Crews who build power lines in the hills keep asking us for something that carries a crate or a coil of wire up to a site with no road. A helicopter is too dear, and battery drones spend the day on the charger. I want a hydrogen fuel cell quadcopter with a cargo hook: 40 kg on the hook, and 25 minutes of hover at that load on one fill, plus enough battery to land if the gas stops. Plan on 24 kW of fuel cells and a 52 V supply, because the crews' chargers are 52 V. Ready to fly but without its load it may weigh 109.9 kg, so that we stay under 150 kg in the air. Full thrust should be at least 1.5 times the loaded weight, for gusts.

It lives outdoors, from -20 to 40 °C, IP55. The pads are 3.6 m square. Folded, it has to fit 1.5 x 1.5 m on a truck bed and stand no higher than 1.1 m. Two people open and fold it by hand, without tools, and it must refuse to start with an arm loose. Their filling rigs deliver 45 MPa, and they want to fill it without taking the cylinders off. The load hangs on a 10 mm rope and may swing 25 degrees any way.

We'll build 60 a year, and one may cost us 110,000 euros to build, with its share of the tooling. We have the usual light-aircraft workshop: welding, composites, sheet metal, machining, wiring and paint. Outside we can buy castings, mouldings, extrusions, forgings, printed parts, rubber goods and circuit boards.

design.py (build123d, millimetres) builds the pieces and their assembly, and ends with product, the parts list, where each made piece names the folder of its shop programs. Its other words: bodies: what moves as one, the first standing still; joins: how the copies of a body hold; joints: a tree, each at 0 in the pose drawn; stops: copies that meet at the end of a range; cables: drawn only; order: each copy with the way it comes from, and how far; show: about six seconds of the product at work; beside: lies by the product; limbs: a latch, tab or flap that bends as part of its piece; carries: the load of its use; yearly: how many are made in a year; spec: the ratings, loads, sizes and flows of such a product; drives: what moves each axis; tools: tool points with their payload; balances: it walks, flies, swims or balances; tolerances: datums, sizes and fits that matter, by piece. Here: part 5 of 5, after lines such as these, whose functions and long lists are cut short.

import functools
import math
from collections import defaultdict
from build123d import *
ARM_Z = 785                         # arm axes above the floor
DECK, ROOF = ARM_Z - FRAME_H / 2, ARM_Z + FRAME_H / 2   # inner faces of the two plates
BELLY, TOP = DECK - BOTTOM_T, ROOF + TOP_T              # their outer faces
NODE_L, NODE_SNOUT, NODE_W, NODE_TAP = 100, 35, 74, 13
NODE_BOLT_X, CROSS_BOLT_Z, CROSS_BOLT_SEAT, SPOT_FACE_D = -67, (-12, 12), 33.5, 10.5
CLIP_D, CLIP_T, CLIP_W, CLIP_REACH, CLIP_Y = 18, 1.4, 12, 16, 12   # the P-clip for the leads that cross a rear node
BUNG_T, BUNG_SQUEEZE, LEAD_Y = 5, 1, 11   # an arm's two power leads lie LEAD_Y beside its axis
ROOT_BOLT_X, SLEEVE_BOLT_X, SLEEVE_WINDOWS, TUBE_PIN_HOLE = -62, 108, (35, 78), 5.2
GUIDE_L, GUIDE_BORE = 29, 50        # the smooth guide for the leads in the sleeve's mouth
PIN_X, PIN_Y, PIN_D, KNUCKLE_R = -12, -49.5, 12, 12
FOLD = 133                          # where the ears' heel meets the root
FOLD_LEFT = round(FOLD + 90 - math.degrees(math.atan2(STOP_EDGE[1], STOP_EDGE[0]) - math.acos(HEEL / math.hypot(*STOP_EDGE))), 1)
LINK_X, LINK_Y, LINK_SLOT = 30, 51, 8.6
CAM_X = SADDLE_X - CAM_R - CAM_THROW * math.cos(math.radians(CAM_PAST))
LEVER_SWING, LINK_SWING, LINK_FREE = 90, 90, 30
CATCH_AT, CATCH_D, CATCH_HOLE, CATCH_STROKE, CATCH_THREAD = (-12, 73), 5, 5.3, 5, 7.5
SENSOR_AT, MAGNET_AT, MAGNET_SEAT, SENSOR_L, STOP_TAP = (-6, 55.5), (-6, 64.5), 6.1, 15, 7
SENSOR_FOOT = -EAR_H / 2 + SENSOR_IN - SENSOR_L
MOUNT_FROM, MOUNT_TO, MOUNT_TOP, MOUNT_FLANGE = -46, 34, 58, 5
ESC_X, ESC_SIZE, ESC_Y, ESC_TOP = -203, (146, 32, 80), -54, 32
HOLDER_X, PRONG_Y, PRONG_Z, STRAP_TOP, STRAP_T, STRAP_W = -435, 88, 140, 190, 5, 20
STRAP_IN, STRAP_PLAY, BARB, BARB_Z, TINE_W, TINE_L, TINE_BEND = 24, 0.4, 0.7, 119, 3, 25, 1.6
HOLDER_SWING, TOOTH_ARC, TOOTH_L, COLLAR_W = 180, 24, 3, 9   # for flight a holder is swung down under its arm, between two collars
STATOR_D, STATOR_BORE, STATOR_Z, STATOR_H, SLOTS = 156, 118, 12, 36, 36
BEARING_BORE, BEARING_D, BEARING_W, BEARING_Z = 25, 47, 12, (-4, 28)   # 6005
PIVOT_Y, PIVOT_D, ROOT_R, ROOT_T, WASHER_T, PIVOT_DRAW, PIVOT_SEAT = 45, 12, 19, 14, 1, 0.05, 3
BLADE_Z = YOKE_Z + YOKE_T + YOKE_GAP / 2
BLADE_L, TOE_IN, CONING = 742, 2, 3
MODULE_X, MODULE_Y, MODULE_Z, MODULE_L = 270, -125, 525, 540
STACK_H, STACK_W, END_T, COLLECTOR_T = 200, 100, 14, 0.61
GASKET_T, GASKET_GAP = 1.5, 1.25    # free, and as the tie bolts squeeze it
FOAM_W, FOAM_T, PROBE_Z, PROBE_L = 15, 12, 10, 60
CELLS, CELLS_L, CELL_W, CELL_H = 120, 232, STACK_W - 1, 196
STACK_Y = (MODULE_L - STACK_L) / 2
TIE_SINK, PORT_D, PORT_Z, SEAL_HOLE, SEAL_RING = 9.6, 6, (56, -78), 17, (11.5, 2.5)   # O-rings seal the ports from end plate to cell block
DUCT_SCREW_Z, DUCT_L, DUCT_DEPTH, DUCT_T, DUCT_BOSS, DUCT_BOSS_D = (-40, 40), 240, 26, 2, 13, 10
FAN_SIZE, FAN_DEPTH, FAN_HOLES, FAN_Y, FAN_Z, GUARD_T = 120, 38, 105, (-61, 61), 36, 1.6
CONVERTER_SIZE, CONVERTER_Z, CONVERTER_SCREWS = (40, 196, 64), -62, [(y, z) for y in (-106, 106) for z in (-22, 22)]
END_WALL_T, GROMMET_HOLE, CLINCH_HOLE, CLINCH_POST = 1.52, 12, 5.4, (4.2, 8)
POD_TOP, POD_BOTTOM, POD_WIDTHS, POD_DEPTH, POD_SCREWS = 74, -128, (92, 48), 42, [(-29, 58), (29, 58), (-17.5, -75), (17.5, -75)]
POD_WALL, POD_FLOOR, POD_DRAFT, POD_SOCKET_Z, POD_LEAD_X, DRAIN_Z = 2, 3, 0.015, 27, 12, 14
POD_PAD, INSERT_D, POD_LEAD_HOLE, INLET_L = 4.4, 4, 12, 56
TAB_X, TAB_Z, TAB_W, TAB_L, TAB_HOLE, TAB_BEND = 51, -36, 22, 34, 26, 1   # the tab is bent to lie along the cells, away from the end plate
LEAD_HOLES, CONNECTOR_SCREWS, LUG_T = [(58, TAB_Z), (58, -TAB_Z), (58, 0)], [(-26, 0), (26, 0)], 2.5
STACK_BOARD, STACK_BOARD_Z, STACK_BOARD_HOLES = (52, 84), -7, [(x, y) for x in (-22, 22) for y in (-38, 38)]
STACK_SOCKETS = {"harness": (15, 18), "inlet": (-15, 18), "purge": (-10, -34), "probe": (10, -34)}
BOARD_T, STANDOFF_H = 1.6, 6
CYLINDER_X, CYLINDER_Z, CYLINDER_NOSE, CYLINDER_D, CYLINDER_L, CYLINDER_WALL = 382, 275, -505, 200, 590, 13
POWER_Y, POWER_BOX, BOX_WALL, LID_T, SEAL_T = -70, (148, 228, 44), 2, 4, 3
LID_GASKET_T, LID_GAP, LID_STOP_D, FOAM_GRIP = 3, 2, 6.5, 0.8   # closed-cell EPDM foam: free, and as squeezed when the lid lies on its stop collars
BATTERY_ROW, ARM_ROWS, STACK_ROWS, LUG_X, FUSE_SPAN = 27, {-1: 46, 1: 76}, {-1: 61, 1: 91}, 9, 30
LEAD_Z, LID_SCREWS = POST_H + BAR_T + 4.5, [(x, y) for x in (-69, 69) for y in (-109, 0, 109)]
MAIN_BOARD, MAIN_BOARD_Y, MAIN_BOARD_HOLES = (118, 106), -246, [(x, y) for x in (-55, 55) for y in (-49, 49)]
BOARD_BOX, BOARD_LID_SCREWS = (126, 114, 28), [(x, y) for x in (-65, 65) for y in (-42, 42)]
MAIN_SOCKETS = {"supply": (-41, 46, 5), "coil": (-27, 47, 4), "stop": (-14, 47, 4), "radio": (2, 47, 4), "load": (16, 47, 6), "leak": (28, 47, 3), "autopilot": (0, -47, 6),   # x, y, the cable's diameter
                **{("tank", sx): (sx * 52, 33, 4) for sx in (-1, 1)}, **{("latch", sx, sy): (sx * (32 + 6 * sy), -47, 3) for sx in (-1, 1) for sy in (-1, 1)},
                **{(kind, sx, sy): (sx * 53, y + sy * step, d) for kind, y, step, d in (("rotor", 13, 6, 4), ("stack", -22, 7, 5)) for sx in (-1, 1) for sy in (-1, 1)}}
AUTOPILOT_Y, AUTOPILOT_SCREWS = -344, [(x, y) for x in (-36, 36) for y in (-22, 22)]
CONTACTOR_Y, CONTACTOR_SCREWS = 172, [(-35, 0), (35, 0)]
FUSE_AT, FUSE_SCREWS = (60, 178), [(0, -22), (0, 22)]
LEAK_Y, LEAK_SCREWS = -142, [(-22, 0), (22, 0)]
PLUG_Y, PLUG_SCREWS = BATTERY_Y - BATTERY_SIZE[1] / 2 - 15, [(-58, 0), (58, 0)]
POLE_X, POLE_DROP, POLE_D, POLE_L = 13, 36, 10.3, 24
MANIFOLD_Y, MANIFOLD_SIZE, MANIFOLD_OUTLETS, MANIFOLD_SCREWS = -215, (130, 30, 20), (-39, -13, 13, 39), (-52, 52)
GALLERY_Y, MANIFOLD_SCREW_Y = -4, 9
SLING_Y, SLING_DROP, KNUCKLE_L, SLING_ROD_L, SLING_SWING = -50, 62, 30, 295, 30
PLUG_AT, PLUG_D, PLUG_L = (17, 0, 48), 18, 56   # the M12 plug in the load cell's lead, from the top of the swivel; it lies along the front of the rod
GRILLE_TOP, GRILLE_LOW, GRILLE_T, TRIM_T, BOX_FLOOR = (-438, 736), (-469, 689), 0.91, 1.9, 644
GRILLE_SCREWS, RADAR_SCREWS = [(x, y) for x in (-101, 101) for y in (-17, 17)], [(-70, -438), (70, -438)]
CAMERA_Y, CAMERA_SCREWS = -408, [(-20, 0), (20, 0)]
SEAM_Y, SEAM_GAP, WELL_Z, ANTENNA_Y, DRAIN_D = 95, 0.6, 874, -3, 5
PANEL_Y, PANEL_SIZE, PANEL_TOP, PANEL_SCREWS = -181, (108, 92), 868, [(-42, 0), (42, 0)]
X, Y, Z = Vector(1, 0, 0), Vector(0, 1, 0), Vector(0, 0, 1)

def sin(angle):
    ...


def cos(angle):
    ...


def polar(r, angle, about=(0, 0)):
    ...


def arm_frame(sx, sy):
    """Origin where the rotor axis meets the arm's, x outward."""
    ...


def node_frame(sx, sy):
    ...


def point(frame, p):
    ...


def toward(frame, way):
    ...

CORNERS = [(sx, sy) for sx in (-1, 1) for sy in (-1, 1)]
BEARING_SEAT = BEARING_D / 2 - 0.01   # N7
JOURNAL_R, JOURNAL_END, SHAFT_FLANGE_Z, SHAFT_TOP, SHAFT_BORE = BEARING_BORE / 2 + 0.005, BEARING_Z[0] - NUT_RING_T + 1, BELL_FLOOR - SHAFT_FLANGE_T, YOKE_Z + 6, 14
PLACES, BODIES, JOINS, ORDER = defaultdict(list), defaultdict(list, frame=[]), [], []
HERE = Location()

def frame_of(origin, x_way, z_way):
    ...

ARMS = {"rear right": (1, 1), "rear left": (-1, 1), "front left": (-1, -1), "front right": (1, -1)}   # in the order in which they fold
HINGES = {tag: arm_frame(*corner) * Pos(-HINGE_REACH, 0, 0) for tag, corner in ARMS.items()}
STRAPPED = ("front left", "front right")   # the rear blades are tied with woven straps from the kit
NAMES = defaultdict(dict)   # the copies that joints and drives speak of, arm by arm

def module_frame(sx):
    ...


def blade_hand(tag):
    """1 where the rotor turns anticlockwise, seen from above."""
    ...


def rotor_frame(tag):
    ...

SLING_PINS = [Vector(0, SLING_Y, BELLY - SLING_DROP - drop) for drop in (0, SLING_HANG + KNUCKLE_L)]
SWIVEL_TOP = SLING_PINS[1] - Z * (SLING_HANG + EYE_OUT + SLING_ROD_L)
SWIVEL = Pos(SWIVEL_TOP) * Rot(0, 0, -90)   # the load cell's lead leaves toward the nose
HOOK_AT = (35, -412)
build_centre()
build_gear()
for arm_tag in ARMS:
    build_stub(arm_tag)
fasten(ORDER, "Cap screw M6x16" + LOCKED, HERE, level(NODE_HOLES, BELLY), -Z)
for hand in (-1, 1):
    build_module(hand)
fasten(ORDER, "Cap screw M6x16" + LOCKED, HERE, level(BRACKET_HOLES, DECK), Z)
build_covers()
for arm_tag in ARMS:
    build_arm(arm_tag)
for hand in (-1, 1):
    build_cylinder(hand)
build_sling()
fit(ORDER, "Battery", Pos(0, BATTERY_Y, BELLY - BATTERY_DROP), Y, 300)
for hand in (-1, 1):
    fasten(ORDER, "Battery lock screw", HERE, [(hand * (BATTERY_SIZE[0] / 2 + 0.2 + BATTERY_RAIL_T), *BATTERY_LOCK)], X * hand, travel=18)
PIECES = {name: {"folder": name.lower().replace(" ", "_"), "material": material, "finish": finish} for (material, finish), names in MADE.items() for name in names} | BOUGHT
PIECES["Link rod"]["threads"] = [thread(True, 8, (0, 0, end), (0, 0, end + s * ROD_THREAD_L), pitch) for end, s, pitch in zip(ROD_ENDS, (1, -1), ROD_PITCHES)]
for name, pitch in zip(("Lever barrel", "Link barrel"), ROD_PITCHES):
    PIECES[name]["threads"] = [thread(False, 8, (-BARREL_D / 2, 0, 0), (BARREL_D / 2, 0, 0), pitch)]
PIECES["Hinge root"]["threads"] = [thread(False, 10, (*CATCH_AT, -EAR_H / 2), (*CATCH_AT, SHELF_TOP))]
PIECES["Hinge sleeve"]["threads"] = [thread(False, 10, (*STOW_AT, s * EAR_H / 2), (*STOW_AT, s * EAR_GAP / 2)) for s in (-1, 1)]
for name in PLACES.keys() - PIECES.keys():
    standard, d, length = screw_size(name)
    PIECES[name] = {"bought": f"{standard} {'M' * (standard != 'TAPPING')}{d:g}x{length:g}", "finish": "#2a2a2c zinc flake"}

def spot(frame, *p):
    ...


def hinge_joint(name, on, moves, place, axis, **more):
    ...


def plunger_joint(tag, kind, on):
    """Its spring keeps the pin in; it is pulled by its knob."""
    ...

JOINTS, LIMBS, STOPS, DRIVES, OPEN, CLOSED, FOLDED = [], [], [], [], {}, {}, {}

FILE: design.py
for tag, corner in ARMS.items():
    hinge, axis, names, fold = HINGES[tag], arm_frame(*corner), NAMES[tag], FOLD if corner[0] > 0 else FOLD_LEFT
    released = {f"{tag} catch": CATCH_STROKE}
    unlatched = released | {f"{tag} lever": LEVER_SWING, f"{tag} link": LINK_FREE, f"{tag} stow pin": CATCH_STROKE}
    spread = {f"{tag} {which} blade": 90 + TOE_IN for which in ("first", "second")}
    JOINTS += [
        # the latch holds an arm open; the stow pin drops into the root's tongue and holds it folded
        hinge_joint(f"{tag} fold", "frame", f"{tag} arm", spot(hinge, PIN_X, PIN_Y, 0), [0, 0, -1], range=[0, fold], after={**CLOSED, **FOLDED, **unlatched}, holds_by=[names["stow pin"][0], names["root"]]),
        hinge_joint(f"{tag} link", f"{tag} arm", f"{tag} link", spot(hinge, LINK_X, LINK_Y, 0), [0, 0, -1], range=[0, LINK_SWING], after=released | {f"{tag} lever": LEVER_SWING}, holds_by="hand"),
        hinge_joint(f"{tag} lever", f"{tag} link", f"{tag} lever", spot(hinge, CAM_X, LINK_Y, 0), [0, 0, 1], range=[0, LEVER_SWING], after=released, holds_by=[names["catch"][0], names["lever"]]),
        plunger_joint(tag, "catch", "frame"), plunger_joint(tag, "stow pin", f"{tag} arm"),
        hinge_joint(f"{tag} holder", f"{tag} arm", f"{tag} holder", spot(axis, HOLDER_X, 0, 0), [round(v, 6) for v in toward(axis, -X)], range=[0, HOLDER_SWING], after=spread, holds_by=[names["holder"], names["tube"]]),
        hinge_joint(f"{tag} rotor", f"{tag} arm", f"{tag} rotor", spot(axis, 0, 0, MOUNT_TOP), [0, 0, blade_hand(tag)], after=spread | {f"{tag} holder": HOLDER_SWING}),
        *[hinge_joint(f"{tag} {which} blade", f"{tag} rotor", f"{tag} {which} blade", spot(rotor_frame(tag), 0, s * PIVOT_Y, BLADE_Z), [0, 0, -s], range=[0, 180 + 2 * TOE_IN],
                      holds_by=[names[which, "washer"], names[which]]) for s, which in ((1, "first"), (-1, "second"))]]
    if tag in STRAPPED:
        strap, root = axis * Pos(HOLDER_X, 0, 0), PRONG_Z - STRAP_IN + TINE_L
        tines = [{"name": f"{tag} tine {k}", "of": names["strap"], "box": [[min(s, s * STRAP_W), side_y * PRONG_Y - STRAP_T, PRONG_Z - STRAP_IN - 1], [max(s, s * STRAP_W), side_y * PRONG_Y + STRAP_T, root]],
                  "at": spot(strap, s * (STRAP_W - TINE_W) / 2, side_y * PRONG_Y, root), "axis": [round(v, 6) for v in toward(strap, Y * s)], "range": [0, TINE_BEND]} for k, (s, side_y) in enumerate(CORNERS, 1)]
        LIMBS += tines
        JOINTS.append({"name": f"{tag} strap", "type": "slide", "on": f"{tag} holder", "moves": f"{tag} strap", "at": spot(axis, HOLDER_X, 0, PRONG_Z), "axis": [0, 0, 1], "range": [0, 100], "loose": True,
                       "after": {limb["name"]: TINE_BEND for limb in tines}})
    STOPS += [{"joint": f"{tag} fold", "at": 0, "between": [names["sleeve"], names["root"]]}, {"joint": f"{tag} fold", "at": fold, "between": [names["sleeve"], names["stop"]]},
              {"joint": f"{tag} lever", "at": 0, "between": [names["lever"], names["root"]]}, {"joint": f"{tag} lever", "at": LEVER_SWING, "between": [names["lever"], names["rod"]]},
              {"joint": f"{tag} link", "at": LINK_SWING, "between": [names["rod"], names["sleeve"]]},
              *[{"joint": f"{tag} holder", "at": end, "between": [names["holder"], names["collar"]]} for end in (0, HOLDER_SWING)],
              *[{"joint": f"{tag} {kind}", "at": end, "between": names[kind]} for kind in ("catch", "stow pin") for end in (0, CATCH_STROKE)]]
    DRIVES.append({"joint": f"{tag} rotor", "by": [names["stator"], names["magnets"]], "rated": 33, "peak": 60, "speed": 1900 * 6})
    OPEN |= spread
    CLOSED |= unlatched
    FOLDED[f"{tag} fold"] = fold if FOLDED else 90   # the first arm waits half way until the last has passed it
JOINTS += [hinge_joint("sling roll", "frame", "sling knuckle", list(SLING_PINS[0]), [0, 1, 0], range=[-SLING_SWING, SLING_SWING], slack=True),
           hinge_joint("sling pitch", "sling knuckle", "sling", list(SLING_PINS[1]), [1, 0, 0], range=[-SLING_SWING, SLING_SWING], slack=True)]
ROPE_EYE = list(SWIVEL_TOP - Z * 149)

# ---- cables and hoses
# Ties hold them to brackets, legs and plates about every 200 mm; these and the small plugs are left out
CABLES, RED, YELLOW, DARK = [], "#c8201c rubber", "#d9a520 rubber", "black rubber"
BOARD_TOP, LID_TOP = DECK + STANDOFF_H + BOARD_T, DECK + BOARD_BOX[2] + LID_GAP + LID_T
SLACK_PITCH, SLACK_R, SLACK_STEPS, SLACK_RAMP = 88, 21, 30, 4   # a step is an eighth of the pitch
WAYS = {   # the points that each cable passes between its ends, on the right side; those of a stack are taken from the middle of its module
    ("arm", -1, 1): [(128, -72, 784), (93, -148, 816)],
    ("arm", -1, -1): [(104, -136, 785), (104, -148, 788), (82, -195, 788)],
    ("arm", 1, 1): [(120, 25, 780)],
    ("arm", 1, -1): [(131, -93, 763), (116, 9, 765)],
    ("rotor", -1): [(67, -210, 805)],
    ("rotor", 1): [(63, -196, 812), (70, -100, 812), (96, -7, 802)],
    ("latch", 1, -1): [(102, -182, 775), (79, -200, 804), (40, -269, 811)],
    ("latch", -1, -1): [(61, -230, 789), (36, -284, 807)],
    ("latch", 1, 1): [(98, 59, 782), (69, 5, 806), (52, -70, 808), (41, -200, 815), (40, -274, 804)],
    ("latch", -1, 1): [(135, 12, 770), (70, -60, 806), (46, -200, 813), (40, -275, 806)],
    ("phase", -1): [(-71, -16, -9), (-57, -1, -13), (15, -5, -13), (33, -8, 14)],
    ("phase", 0): [(-86, -38, 0), (-55, -4, -2), (7, 2, -5), (26, 1, 11)],
    ("phase", 1): [(-93, -43, 10), (-58, 6, 2), (11, 14, -7), (38, 10, 23)],
    ("tab", 1): [(58, 323, 6), (48, 307, 73), (14, 285, 128), (-47, 264, 131), (-104, 266, 81), (-113, 290, -2)],
    ("tab", -1): [(57, 319, 75), (22, 295, 133), (-41, 271, 138), (-117, 270, 86), (-122, 298, -12)],
    ("converter", -1, 1): [(-133, -11, -23), (-156, -13, 24)],
    ("converter", -1, -1): [(-137, -16, -39), (-165, 9, 11)],
    ("converter", 1, 1): [(-130, 303, -23)],
    ("converter", 1, -1): [(-116, 304, -28)],
    ("riser", -1, 1): [(122, -68, 686), (125, -32, 733)],
    ("riser", -1, -1): [(113, -118, 680), (122, -118, 736)],
    ("riser", 1, 1): [(165, 175, 605), (204, 206, 720)],
    ("riser", 1, -1): [(160, 162, 599), (197, 199, 722)],
    ("roof", 1): [(121, 88, 832), (107, 53, 827), (108, 31, 804), (104, 26, 793)],
    ("roof", -1): [(138, 78, 833), (69, -37, 836), (99, -74, 808), (115, -135, 780)],
    ("control", -1): [(212, -380, 670), (149, -333, 667), (84, -331, 702), (65, -345, 758), (57, -312, 816)],
    ("control", 1): [(208, 114, 670), (144, 21, 676), (113, -27, 726), (97, -59, 772), (67, -134, 808), (57, -230, 811)],
    "probe": [(65, 300, 23), (55, 296, 92), (20, 287, 134)],
    ("gas", -1): [(84, -264, 646), (163, -339, 650), (223, -419, 679)],
    ("gas", 1): [(54, -186, 656), (133, -19, 656), (171, 82, 668), (225, 174, 679)],
    "tank hose": [(319, 134, 394), (183, 131, 406), (121, 129, 500), (100, 92, 637), (97, 12, 701), (125, -161, 720)],
    "tank lead": [(279, 148, 264), (198, 146, 369), (119, 141, 500), (104, 95, 648), (99, -16, 704), (97, -53, 758), (87, -109, 803), (67, -179, 815)],
    "plus in": [(13, 84, 793)],
    "plus out": [(87, 132, 805), (131, 54, 815), (132, -14, 803)],
    "minus in": [(-64, 50, 808), (-116, 8, 812), (-130, -64, 798)],
    "supply": [(46, 110, 810), (29, 30, 804), (-18, -110, 808), (-35, -175, 809)],
    "supply minus": [(3, 103, 783), (27, 137, 798)],
    "coil": [(-33, 95, 796), (-38, 18, 803), (-30, -130, 806), (-27, -180, 806)],
    "antenna": [(-13, -51, 811), (-9, -140, 802), (-30, -239, 813), (-13, -293, 828)],
    "radio": [(64, -349, 706), (67, -331, 749), (45, -291, 806), (12, -234, 813)],
    "load": [(34, -142, 640), (95, -157, 745), (65, -177, 811)]}


def route(frame, *stops, body="frame"):
    """Stops (x, y, z) of a cable in frame; (x, y, z, way) where its direction is given."""
    return [(body, point(frame, s[:3]), toward(frame, tuple(s[3])) if len(s) > 3 else None) for s in stops]


def cable(d, finish, *routes):
    """Where no direction is given, the cable runs as a circle through the stop and its two neighbours would."""
    stops, through = sum(routes, []), []
    for k, (body, p, way) in enumerate(stops):
        before, after = p - stops[max(k - 1, 0)][1], stops[min(k + 1, len(stops) - 1)][1] - p
        way = way or (before * after.length ** 2 + after * before.length ** 2 if before.length * after.length else before + after)
        through.append([body, [round(v, 2) for v in p], [round(v, 3) for v in way.normalized()]])
    CABLES.append({"d": d, "finish": finish, "through": through})


def handed(sx, *stops):
    """Stops given for the right side, on side sx."""
    return route(HERE, *[(sx * s[0], s[1], s[2], *[(sx * w[0], w[1], w[2]) for w in map(tuple, s[3:])]) for s in stops])


def to_lug(sx, y, reach, z=DECK + LEAD_Z):
    """The end of a lead that comes from side sx through the power box's wall, y from its middle, to a lug's barrel that ends reach from the middle."""
    return handed(sx, *[(x, POWER_Y + y, z, -X) for x in (POWER_BOX[0] / 2 + SEAL_T, reach)])


def to_socket(key):
    x, y, _ = MAIN_SOCKETS[key]
    return route(HERE, *[(x, MAIN_BOARD_Y + y, z, -Z) for z in (LID_TOP + 1, BOARD_TOP + 0.5)])


def backward(stops):
    return [(body, p, way and -way) for body, p, way in stops[::-1]]


def through_arm(tag, lead):
    """From the node to the back of the speed controller, for the power lead on side 1 or -1, or the signal cable (0). Two bungs hold them flat between the stub's cross bolts.
    Beyond the hinge they are coiled cords in a woven sleeve, which pay out 150 mm through the guide and draw back again."""
    hinge, arm, y, angle, coil = HINGES[tag], f"{tag} arm", lead * LEAD_Y, 90 - 90 * lead, []
    for k in range(1, SLACK_STEPS + 1):
        angle += 45 * min((k - 0.5) / SLACK_RAMP, (SLACK_STEPS + 0.5 - k) / SLACK_RAMP, 1)
        share = sin(90 * min(k, SLACK_STEPS - k, 2 * SLACK_RAMP) / (2 * SLACK_RAMP)) ** 2
        coil.append((GUIDE_L - 10 + SLACK_PITCH * k / 8, *polar(abs(y) + (SLACK_R - abs(y)) * share, angle)))
    x, z = ESC_X - 8 * (lead == 0), 5 * lead
    return (route(node_frame(*ARMS[tag]), (-NODE_L, y, 0, X), (NODE_BOLT_X + 20, y, 0, X)) + route(hinge, (ROOT_BOLT_X + 10, y, 0, X), (0, y, 0, X)) + route(hinge, *coil, body=arm)
            + route(arm_frame(*ARMS[tag]), (x - 44, 9 - 9 * (lead == 0), 1.6 * z, X), (x, -28, z, -Y), (x, ESC_Y + ESC_SIZE[1] / 2, z, -Y), body=arm))


def wire_arm(tag):
    (sx, sy), frame, arm = ARMS[tag], arm_frame(*ARMS[tag]), f"{tag} arm"
    for pole, finish in ((1, RED), (-1, DARK)):
        lug = to_lug(sx, pole * ARM_ROWS[sy], LUG_X + 25.5 + FUSE_SPAN * (pole > 0))
        cable(9, finish, backward(lug), handed(sx, *WAYS["arm", sy, pole]), through_arm(tag, -sy * sx * pole))
    cable(4, DARK, backward(to_socket(("rotor", sx, sy))), handed(sx, *WAYS["rotor", sy]), through_arm(tag, 0))
    for k, finish in enumerate((DARK, YELLOW, RED), -1):
        cable(9, finish, route(frame, (ESC_X + ESC_SIZE[0] / 2 + 9, ESC_Y, 11 * k, X), *WAYS["phase", k], (62, 9.5 * k, MOUNT_TOP + STATOR_Z - 4), body=arm))
    beside = route(HINGES[tag], (*SENSOR_AT, SENSOR_FOOT, -Z), (-30, 44, -45), (-105, 22, -30)) + route(node_frame(sx, sy), (8, 34, -24), (-36, 40, -22, -X), (-NODE_L, 40, -22, -X))
    cable(3, DARK, beside, handed(sx, *WAYS["latch", sx, sy]), to_socket(("latch", sx, sy)))


def wire_stack(sx, sy):
    """The stack toward sy of the module on side sx."""
    def local(*stops):
        return handed(sx, *[(MODULE_X + s[0], MODULE_Y + sy * s[1], MODULE_Z + s[2], *[(w[0], sy * w[1], w[2]) for w in map(tuple, s[3:])]) for s in stops])
    end, box_x, reach = MODULE_L / 2, -STACK_W / 2 - DUCT_DEPTH - 22, CONVERTER_SIZE[1] / 2
    for (x, z), pole, finish in zip(LEAD_HOLES, (1, -1), (RED, DARK)):
        lug = STACK_Y + pole * sx * sy * (CELLS_L / 2 - TAB_HOLE) + 24
        cable(8, finish, local((TAB_X + COLLECTOR_T + 4.25, lug, z, Y), (x, end + 2, z, Y), *WAYS["tab", pole], (box_x, STACK_Y + reach, CONVERTER_Z + 8 + 6 * pole, -Y)))
        way = local((box_x, STACK_Y + sy * reach, CONVERTER_Z - 16 + 6 * pole, Y * sy), *WAYS["converter", sy, pole]) + handed(sx, *WAYS["riser", sy, pole])
        if sy > 0:
            way += route(node_frame(sx, 1), (14 + 5 * pole, 52 * sx, 6), (-10 + 3 * pole, (34 + 6 * pole) * sx, 48 + 3 * pole), (NODE_BOLT_X, sx * (CLIP_Y + CLIP_D / 4 * pole), TOP - ARM_Z + CLIP_T + CLIP_D / 2, -X))
            way += handed(sx, *WAYS["roof", pole])
        cable(9, finish, way, to_lug(sx, pole * STACK_ROWS[sy], LUG_X + 25.5))
    for y in FAN_Y:
        cable(3, DARK, local((box_x - 16, STACK_Y + y + 30, FAN_Z - 54, -X), (box_x - 31, STACK_Y + y + 30, FAN_Z - 68, -Z), (box_x - 18, STACK_Y + y + 30, CONVERTER_Z + 16, X)))
    plug = end + END_WALL_T + POD_SOCKET_Z
    cable(4, DARK, local((-12, plug, POD_TOP + 24, Z), (-32, plug - 8, POD_TOP + 42), (-66, end + 4, 80), (box_x + 12, end, -12), (box_x + 3, STACK_Y + reach, CONVERTER_Z + 25, -Y)))
    cable(5, DARK, local((10, plug, POD_TOP + 24, Z), (-14, plug - 10, 140)), handed(sx, *WAYS["control", sy]), to_socket(("stack", sx, sy)))
    cable(2, DARK, local((CELL_W / 2 + 4, STACK_Y + 2, PROBE_Z, Y), (LEAD_HOLES[2][0], end + 2, 0, Y), *WAYS["probe"], (0, plug, POD_TOP + 24, -Z)))
    pod = module_frame(sx) * frame_of(Y * sx * sy * (end + END_WALL_T), Z.cross(Y * sx * sy), Y * sx * sy)
    board = {key: (x, STACK_BOARD_Z + y, CLINCH_POST[1] - END_WALL_T + BOARD_T + 0.5, -Z) for key, (x, y) in STACK_SOCKETS.items()}
    cable(4, DARK, route(pod, (POD_LEAD_X + 2, POD_TOP, POD_SOCKET_Z, -Y), (POD_LEAD_X + 3, 40, POD_SOCKET_Z, -Y), board["harness"]))
    cable(2, DARK, route(pod, (POD_LEAD_X, POD_TOP, POD_SOCKET_Z + 3.5, -Y), (15, 50, POD_SOCKET_Z + 4, -Y), (10, -22, POD_SOCKET_Z, -Y), board["probe"]))
    cable(3, DARK, route(pod, (-6, PORT_Z[0] - 10, 28, -Y), board["inlet"]))
    cable(2, DARK, route(pod, (-4, PORT_Z[1] + 8, 26, Y), board["purge"]))
    cable(6, DARK, route(pod, (0, PORT_Z[1] - 9, DRAIN_Z, -Y), (0, POD_BOTTOM - 1, DRAIN_Z, -Y)))
    outlet = (MANIFOLD_OUTLETS[3 if sy < 0 else 2], MANIFOLD_Y + GALLERY_Y, BELLY - MANIFOLD_SIZE[2] - 16, -Z)
    cable(6, DARK, handed(sx, outlet, *WAYS["gas", sy]), local((0, end + INLET_L + 12, PORT_Z[0] + 18, -Z)))

def wire_centre():
    stud, fuse, battery_z = DECK + 59, DECK + 22, DECK + LEAD_Z + 4
    cable(14, RED, route(HERE, (POLE_X, PLUG_Y, BELLY, Z), *WAYS["plus in"], (POLE_X, CONTACTOR_Y - 24, stud, Y)))
    cable(14, RED, route(HERE, (26, CONTACTOR_Y - 4, stud, X), *WAYS["plus out"]), to_lug(1, BATTERY_ROW, 36, battery_z))
    cable(14, DARK, route(HERE, (-POLE_X, PLUG_Y, BELLY, Z), *WAYS["minus in"]), to_lug(-1, -BATTERY_ROW, 36, battery_z))
    cable(3, RED, route(HERE, (26, CONTACTOR_Y + 8, stud - 6, X), (FUSE_AT[0], FUSE_AT[1] + 9, fuse, -Z)))
    cable(3, DARK, route(HERE, (0, PLUG_Y + 6, BELLY, Z), *WAYS["supply minus"], (*FUSE_AT, fuse, -Z)))
    cable(5, DARK, route(HERE, (FUSE_AT[0], FUSE_AT[1] - 9, fuse, Z), *WAYS["supply"]), to_socket("supply"))
    cable(4, DARK, route(HERE, (-8, CONTACTOR_Y - 25, DECK + 14, -Y), *WAYS["coil"]), to_socket("coil"))
    cable(4, DARK, route(HERE, (0, PANEL_Y - 2, PANEL_TOP - 45, -Z)), to_socket("stop"))
    cable(3, DARK, route(HERE, (12, LEAK_Y - 11, ROOF - 10, -Y)), to_socket("leak"))
    cable(6, DARK, route(HERE, (0, AUTOPILOT_Y + 10, DECK + 36, Z), (0, AUTOPILOT_Y + 32, DECK + 58, Y)), to_socket("autopilot"))
    cable(3, DARK, route(HERE, (0, CAMERA_Y + 10, DECK + 16, Y), (0, AUTOPILOT_Y - 35, DECK + 16, Y)))
    cable(3, DARK, route(HERE, (0, ANTENNA_Y, WELL_Z + GASKET_GAP, -Z), *WAYS["antenna"], (-14, AUTOPILOT_Y + 10, DECK + 36, -Z)))
    cable(4, DARK, route(HERE, (40, RADAR_SCREWS[0][1] + 19, BOX_FLOOR + 35, Y), *WAYS["radio"]), to_socket("radio"))
    plug = route(SWIVEL * Pos(*PLUG_AT), (0, 0, 0, Z), (0, 0, PLUG_L, Z), body="sling")
    cable(6, DARK, route(SWIVEL, (26, 0, -121, X), (68, 0, -78, Z), body="sling"), plug, route(SWIVEL, (11, 0, 150, Z), (11, 0, 240, Z), (19, 0, 273), body="sling"), route(HERE, *WAYS["load"]), to_socket("load"))
    cable(PLUG_D, DARK, plug)
    regulator = CYLINDER_NOSE + CYLINDER_L + 54
    for sx in (-1, 1):
        cable(6, DARK, handed(sx, (CYLINDER_X, regulator, CYLINDER_Z + 34, Z), *WAYS["tank hose"], (MANIFOLD_SIZE[0] / 2 + 16, MANIFOLD_Y + GALLERY_Y, BELLY - MANIFOLD_SIZE[2] / 2, -X)))
        cable(4, DARK, handed(sx, (CYLINDER_X - 14, regulator, CYLINDER_Z - 46, -X), *WAYS["tank lead"]), to_socket(("tank", sx)))


def lay_rope():
    """From the swivel to a hank of figure eights on the floor, and on to the hook."""
    hank, turns = [], 8
    for k in range(8 * turns + 1):
        angle, left = 45 * k, 1 - k / (8 * turns)
        hank.append((75 + (150 + 22 * cos(130 * k / 8)) * cos(angle), -300 - 10 * cos(angle) - (51 + 4 * abs(sin(100 * k / 8))) * sin(2 * angle), 6 + 34 * left + (20 + 5 * sin(angle)) * sin(angle) ** 2))
    cable(10, "#e09a1e rubber", route(HERE, (*(SWIVEL_TOP - Z * 158), -Z), body="sling"), route(HERE, (50, -66, 106), (125, -115, 66), (165, -205, 54), *hank, (185, -366, 6), (HOOK_AT[0] + 72, HOOK_AT[1] + 26, 6)))


# Rails, drivers and what each cable reaches:
# 77 V, 78 A     each cell block: lugs on the collector tabs - red and black 16 mm2 - its converter
# 52 V, 420 A    bus bars, 1100 A at peak; they follow the battery from 42 to 58.8 V. The four converters feed a set current (115 A at most, 150 A fuse, 25 mm2), which carries a hover at full load
#                and charges the battery with 40 A at most, up to 58.8 V; the battery (600 A fuse) gives only the peaks, up to 700 A, and a landing without gas, through socket and main contactor, 70 mm2
#                each motor: bus bars - 200 A fuse - 25 mm2 pair through node, stub, hinge and tube - speed controller (150 A, 260 A peak) - three phases of 25 mm2; no brake, no encoder
#                each pair of fans: its converter, 5.8 A; their PWM from the stack controller through the converter's control cable
# 52 V, 1 A      battery's side of the contactor - lead fuse - distribution board: radio and radar, and the board's three converters of 12 V, 1 A
# 12 V, 0.9 A    the first two converters, joined by diodes, so that either carries it: flight controller with camera and antenna, the board's logic, and the stop circuit
#                contactor coil: 12 V - stop button (two contacts side by side) - coil - two transistors side by side, one held by the board and one by the flight controller
#                RUN: from behind the stop button, through a resistor of its own to each stack, so that a shorted line stops that stack alone
#                The stop button drops the contactor, the converters' enable lines and both cylinder valves, so the bus goes dead and the gas is shut off
# 12 V, 0.9 A    the third converter, with a self-resetting fuse for each group: both cylinder valves and transducers; leak sensor, load cell and four latch sensors;
#                START to each stack controller, from which it opens its inlet valve; the stacks start one after another
# 12 V, 1 A      each converter's auxiliary output takes over from START through a diode: module connector - stack controller, which drives inlet and purge valve and reads pressure and the thermistor in the middle cell
# signals        flight controller - a PWM line of its own to each speed controller, UART to the radio; CAN at 125 kbit/s to the board and the four stack controllers only
#                a latch sensor sees the magnet in its lever, and so reports only an arm that is shut and clamped; the aircraft does not arm without all four
# hydrogen       cylinder valves with regulators and check valves - manifold - four inlet valves - cells - purge valves - hoses out under the pods; the leak sensor under the roof shuts the cylinders
for arm_tag, corner in ARMS.items():
    wire_arm(arm_tag)
    wire_stack(*corner)
wire_centre()
lay_rope()

product = {
    "name": "Hydrogen fuel cell quadcopter",
    "yearly": 60,
    "pieces": PIECES, "bodies": dict(BODIES), "joins": JOINS, "joints": JOINTS, "limbs": LIMBS, "stops": STOPS, "drives": DRIVES, "cables": CABLES, "order": ORDER,
    "tools": [{"on": "Load swivel-1", "at": ROPE_EYE, "payload_kg": 40}],
    "balances": True,
    "beside": ["Load hook-1"],
    "tolerances": {"Motor base": {"features": [{"at": [BEARING_SEAT, 0, BEARING_Z[0] + BEARING_W / 2], "size": [-0.012, 0.012]}]},
                   "Motor shaft": {"features": [{"at": [JOURNAL_R, 0, BEARING_Z[1]], "size": [-0.007, 0.007]}]}},
    "carries": [{"on": ["Load swivel-1"], "newtons": 981}],
    "show": [
        {"move": {f"{tag} {kind}": CATCH_STROKE for tag in ARMS for kind in ("catch", "stow pin")}, "seconds": 0.2},
        {"move": {f"{tag} lever": LEVER_SWING for tag in ARMS}, "seconds": 0.3},
        {"move": {f"{tag} link": LINK_SWING for tag in ARMS}, "seconds": 0.3},
        {"move": {f"{tag} fold": 80 for tag in ARMS}, "seconds": 0.8},
        {"move": {f"{tag} fold": 0 for tag in ARMS}, "seconds": 0.8},
        {"move": {f"{tag} link": 0 for tag in ARMS}, "seconds": 0.3},
        {"move": {f"{tag} lever": 0 for tag in ARMS}, "seconds": 0.3},
        {"move": {**{f"{tag} {kind}": 0 for tag in ARMS for kind in ("catch", "stow pin")}, **{limb["name"]: TINE_BEND for limb in LIMBS}}, "seconds": 0.2},
        {"move": {f"{tag} strap": 100 for tag in STRAPPED}, "seconds": 0.3},
        {"move": OPEN, "seconds": 0.8},
        {"move": {**{f"{tag} holder": HOLDER_SWING for tag in ARMS}, **{f"{tag} strap": 0 for tag in STRAPPED}}, "seconds": 0.5},
        {"move": {**{f"{tag} rotor": 720 for tag in ARMS}, **{limb["name"]: 0 for limb in LIMBS}, "sling pitch": -12}, "seconds": 1.2, "steady": True},
        {"move": {**{f"{tag} rotor": 1440 for tag in ARMS}, "sling pitch": 0, "sling roll": 12}, "seconds": 1.2, "steady": True}],
    # The frame is open at its sides and drains; bus bars and board lie in sealed boxes, and the other units are sealed themselves
    "spec": {"grams": 109900, "volts": 52, "watts": 24000, "ip": 55, "celsius": [-20, 40], "use": "aircraft, outdoor", "rpm": 1450,
             "flows": [{"of": "hydrogen", "bar": 0.6, "bore": 4, "in": [MANIFOLD_SIZE[0] / 2 + 14, MANIFOLD_Y + GALLERY_Y, BELLY - MANIFOLD_SIZE[2] / 2],
                        "out": [MANIFOLD_OUTLETS[0], MANIFOLD_Y + GALLERY_Y, BELLY - MANIFOLD_SIZE[2] - 14]}]}}
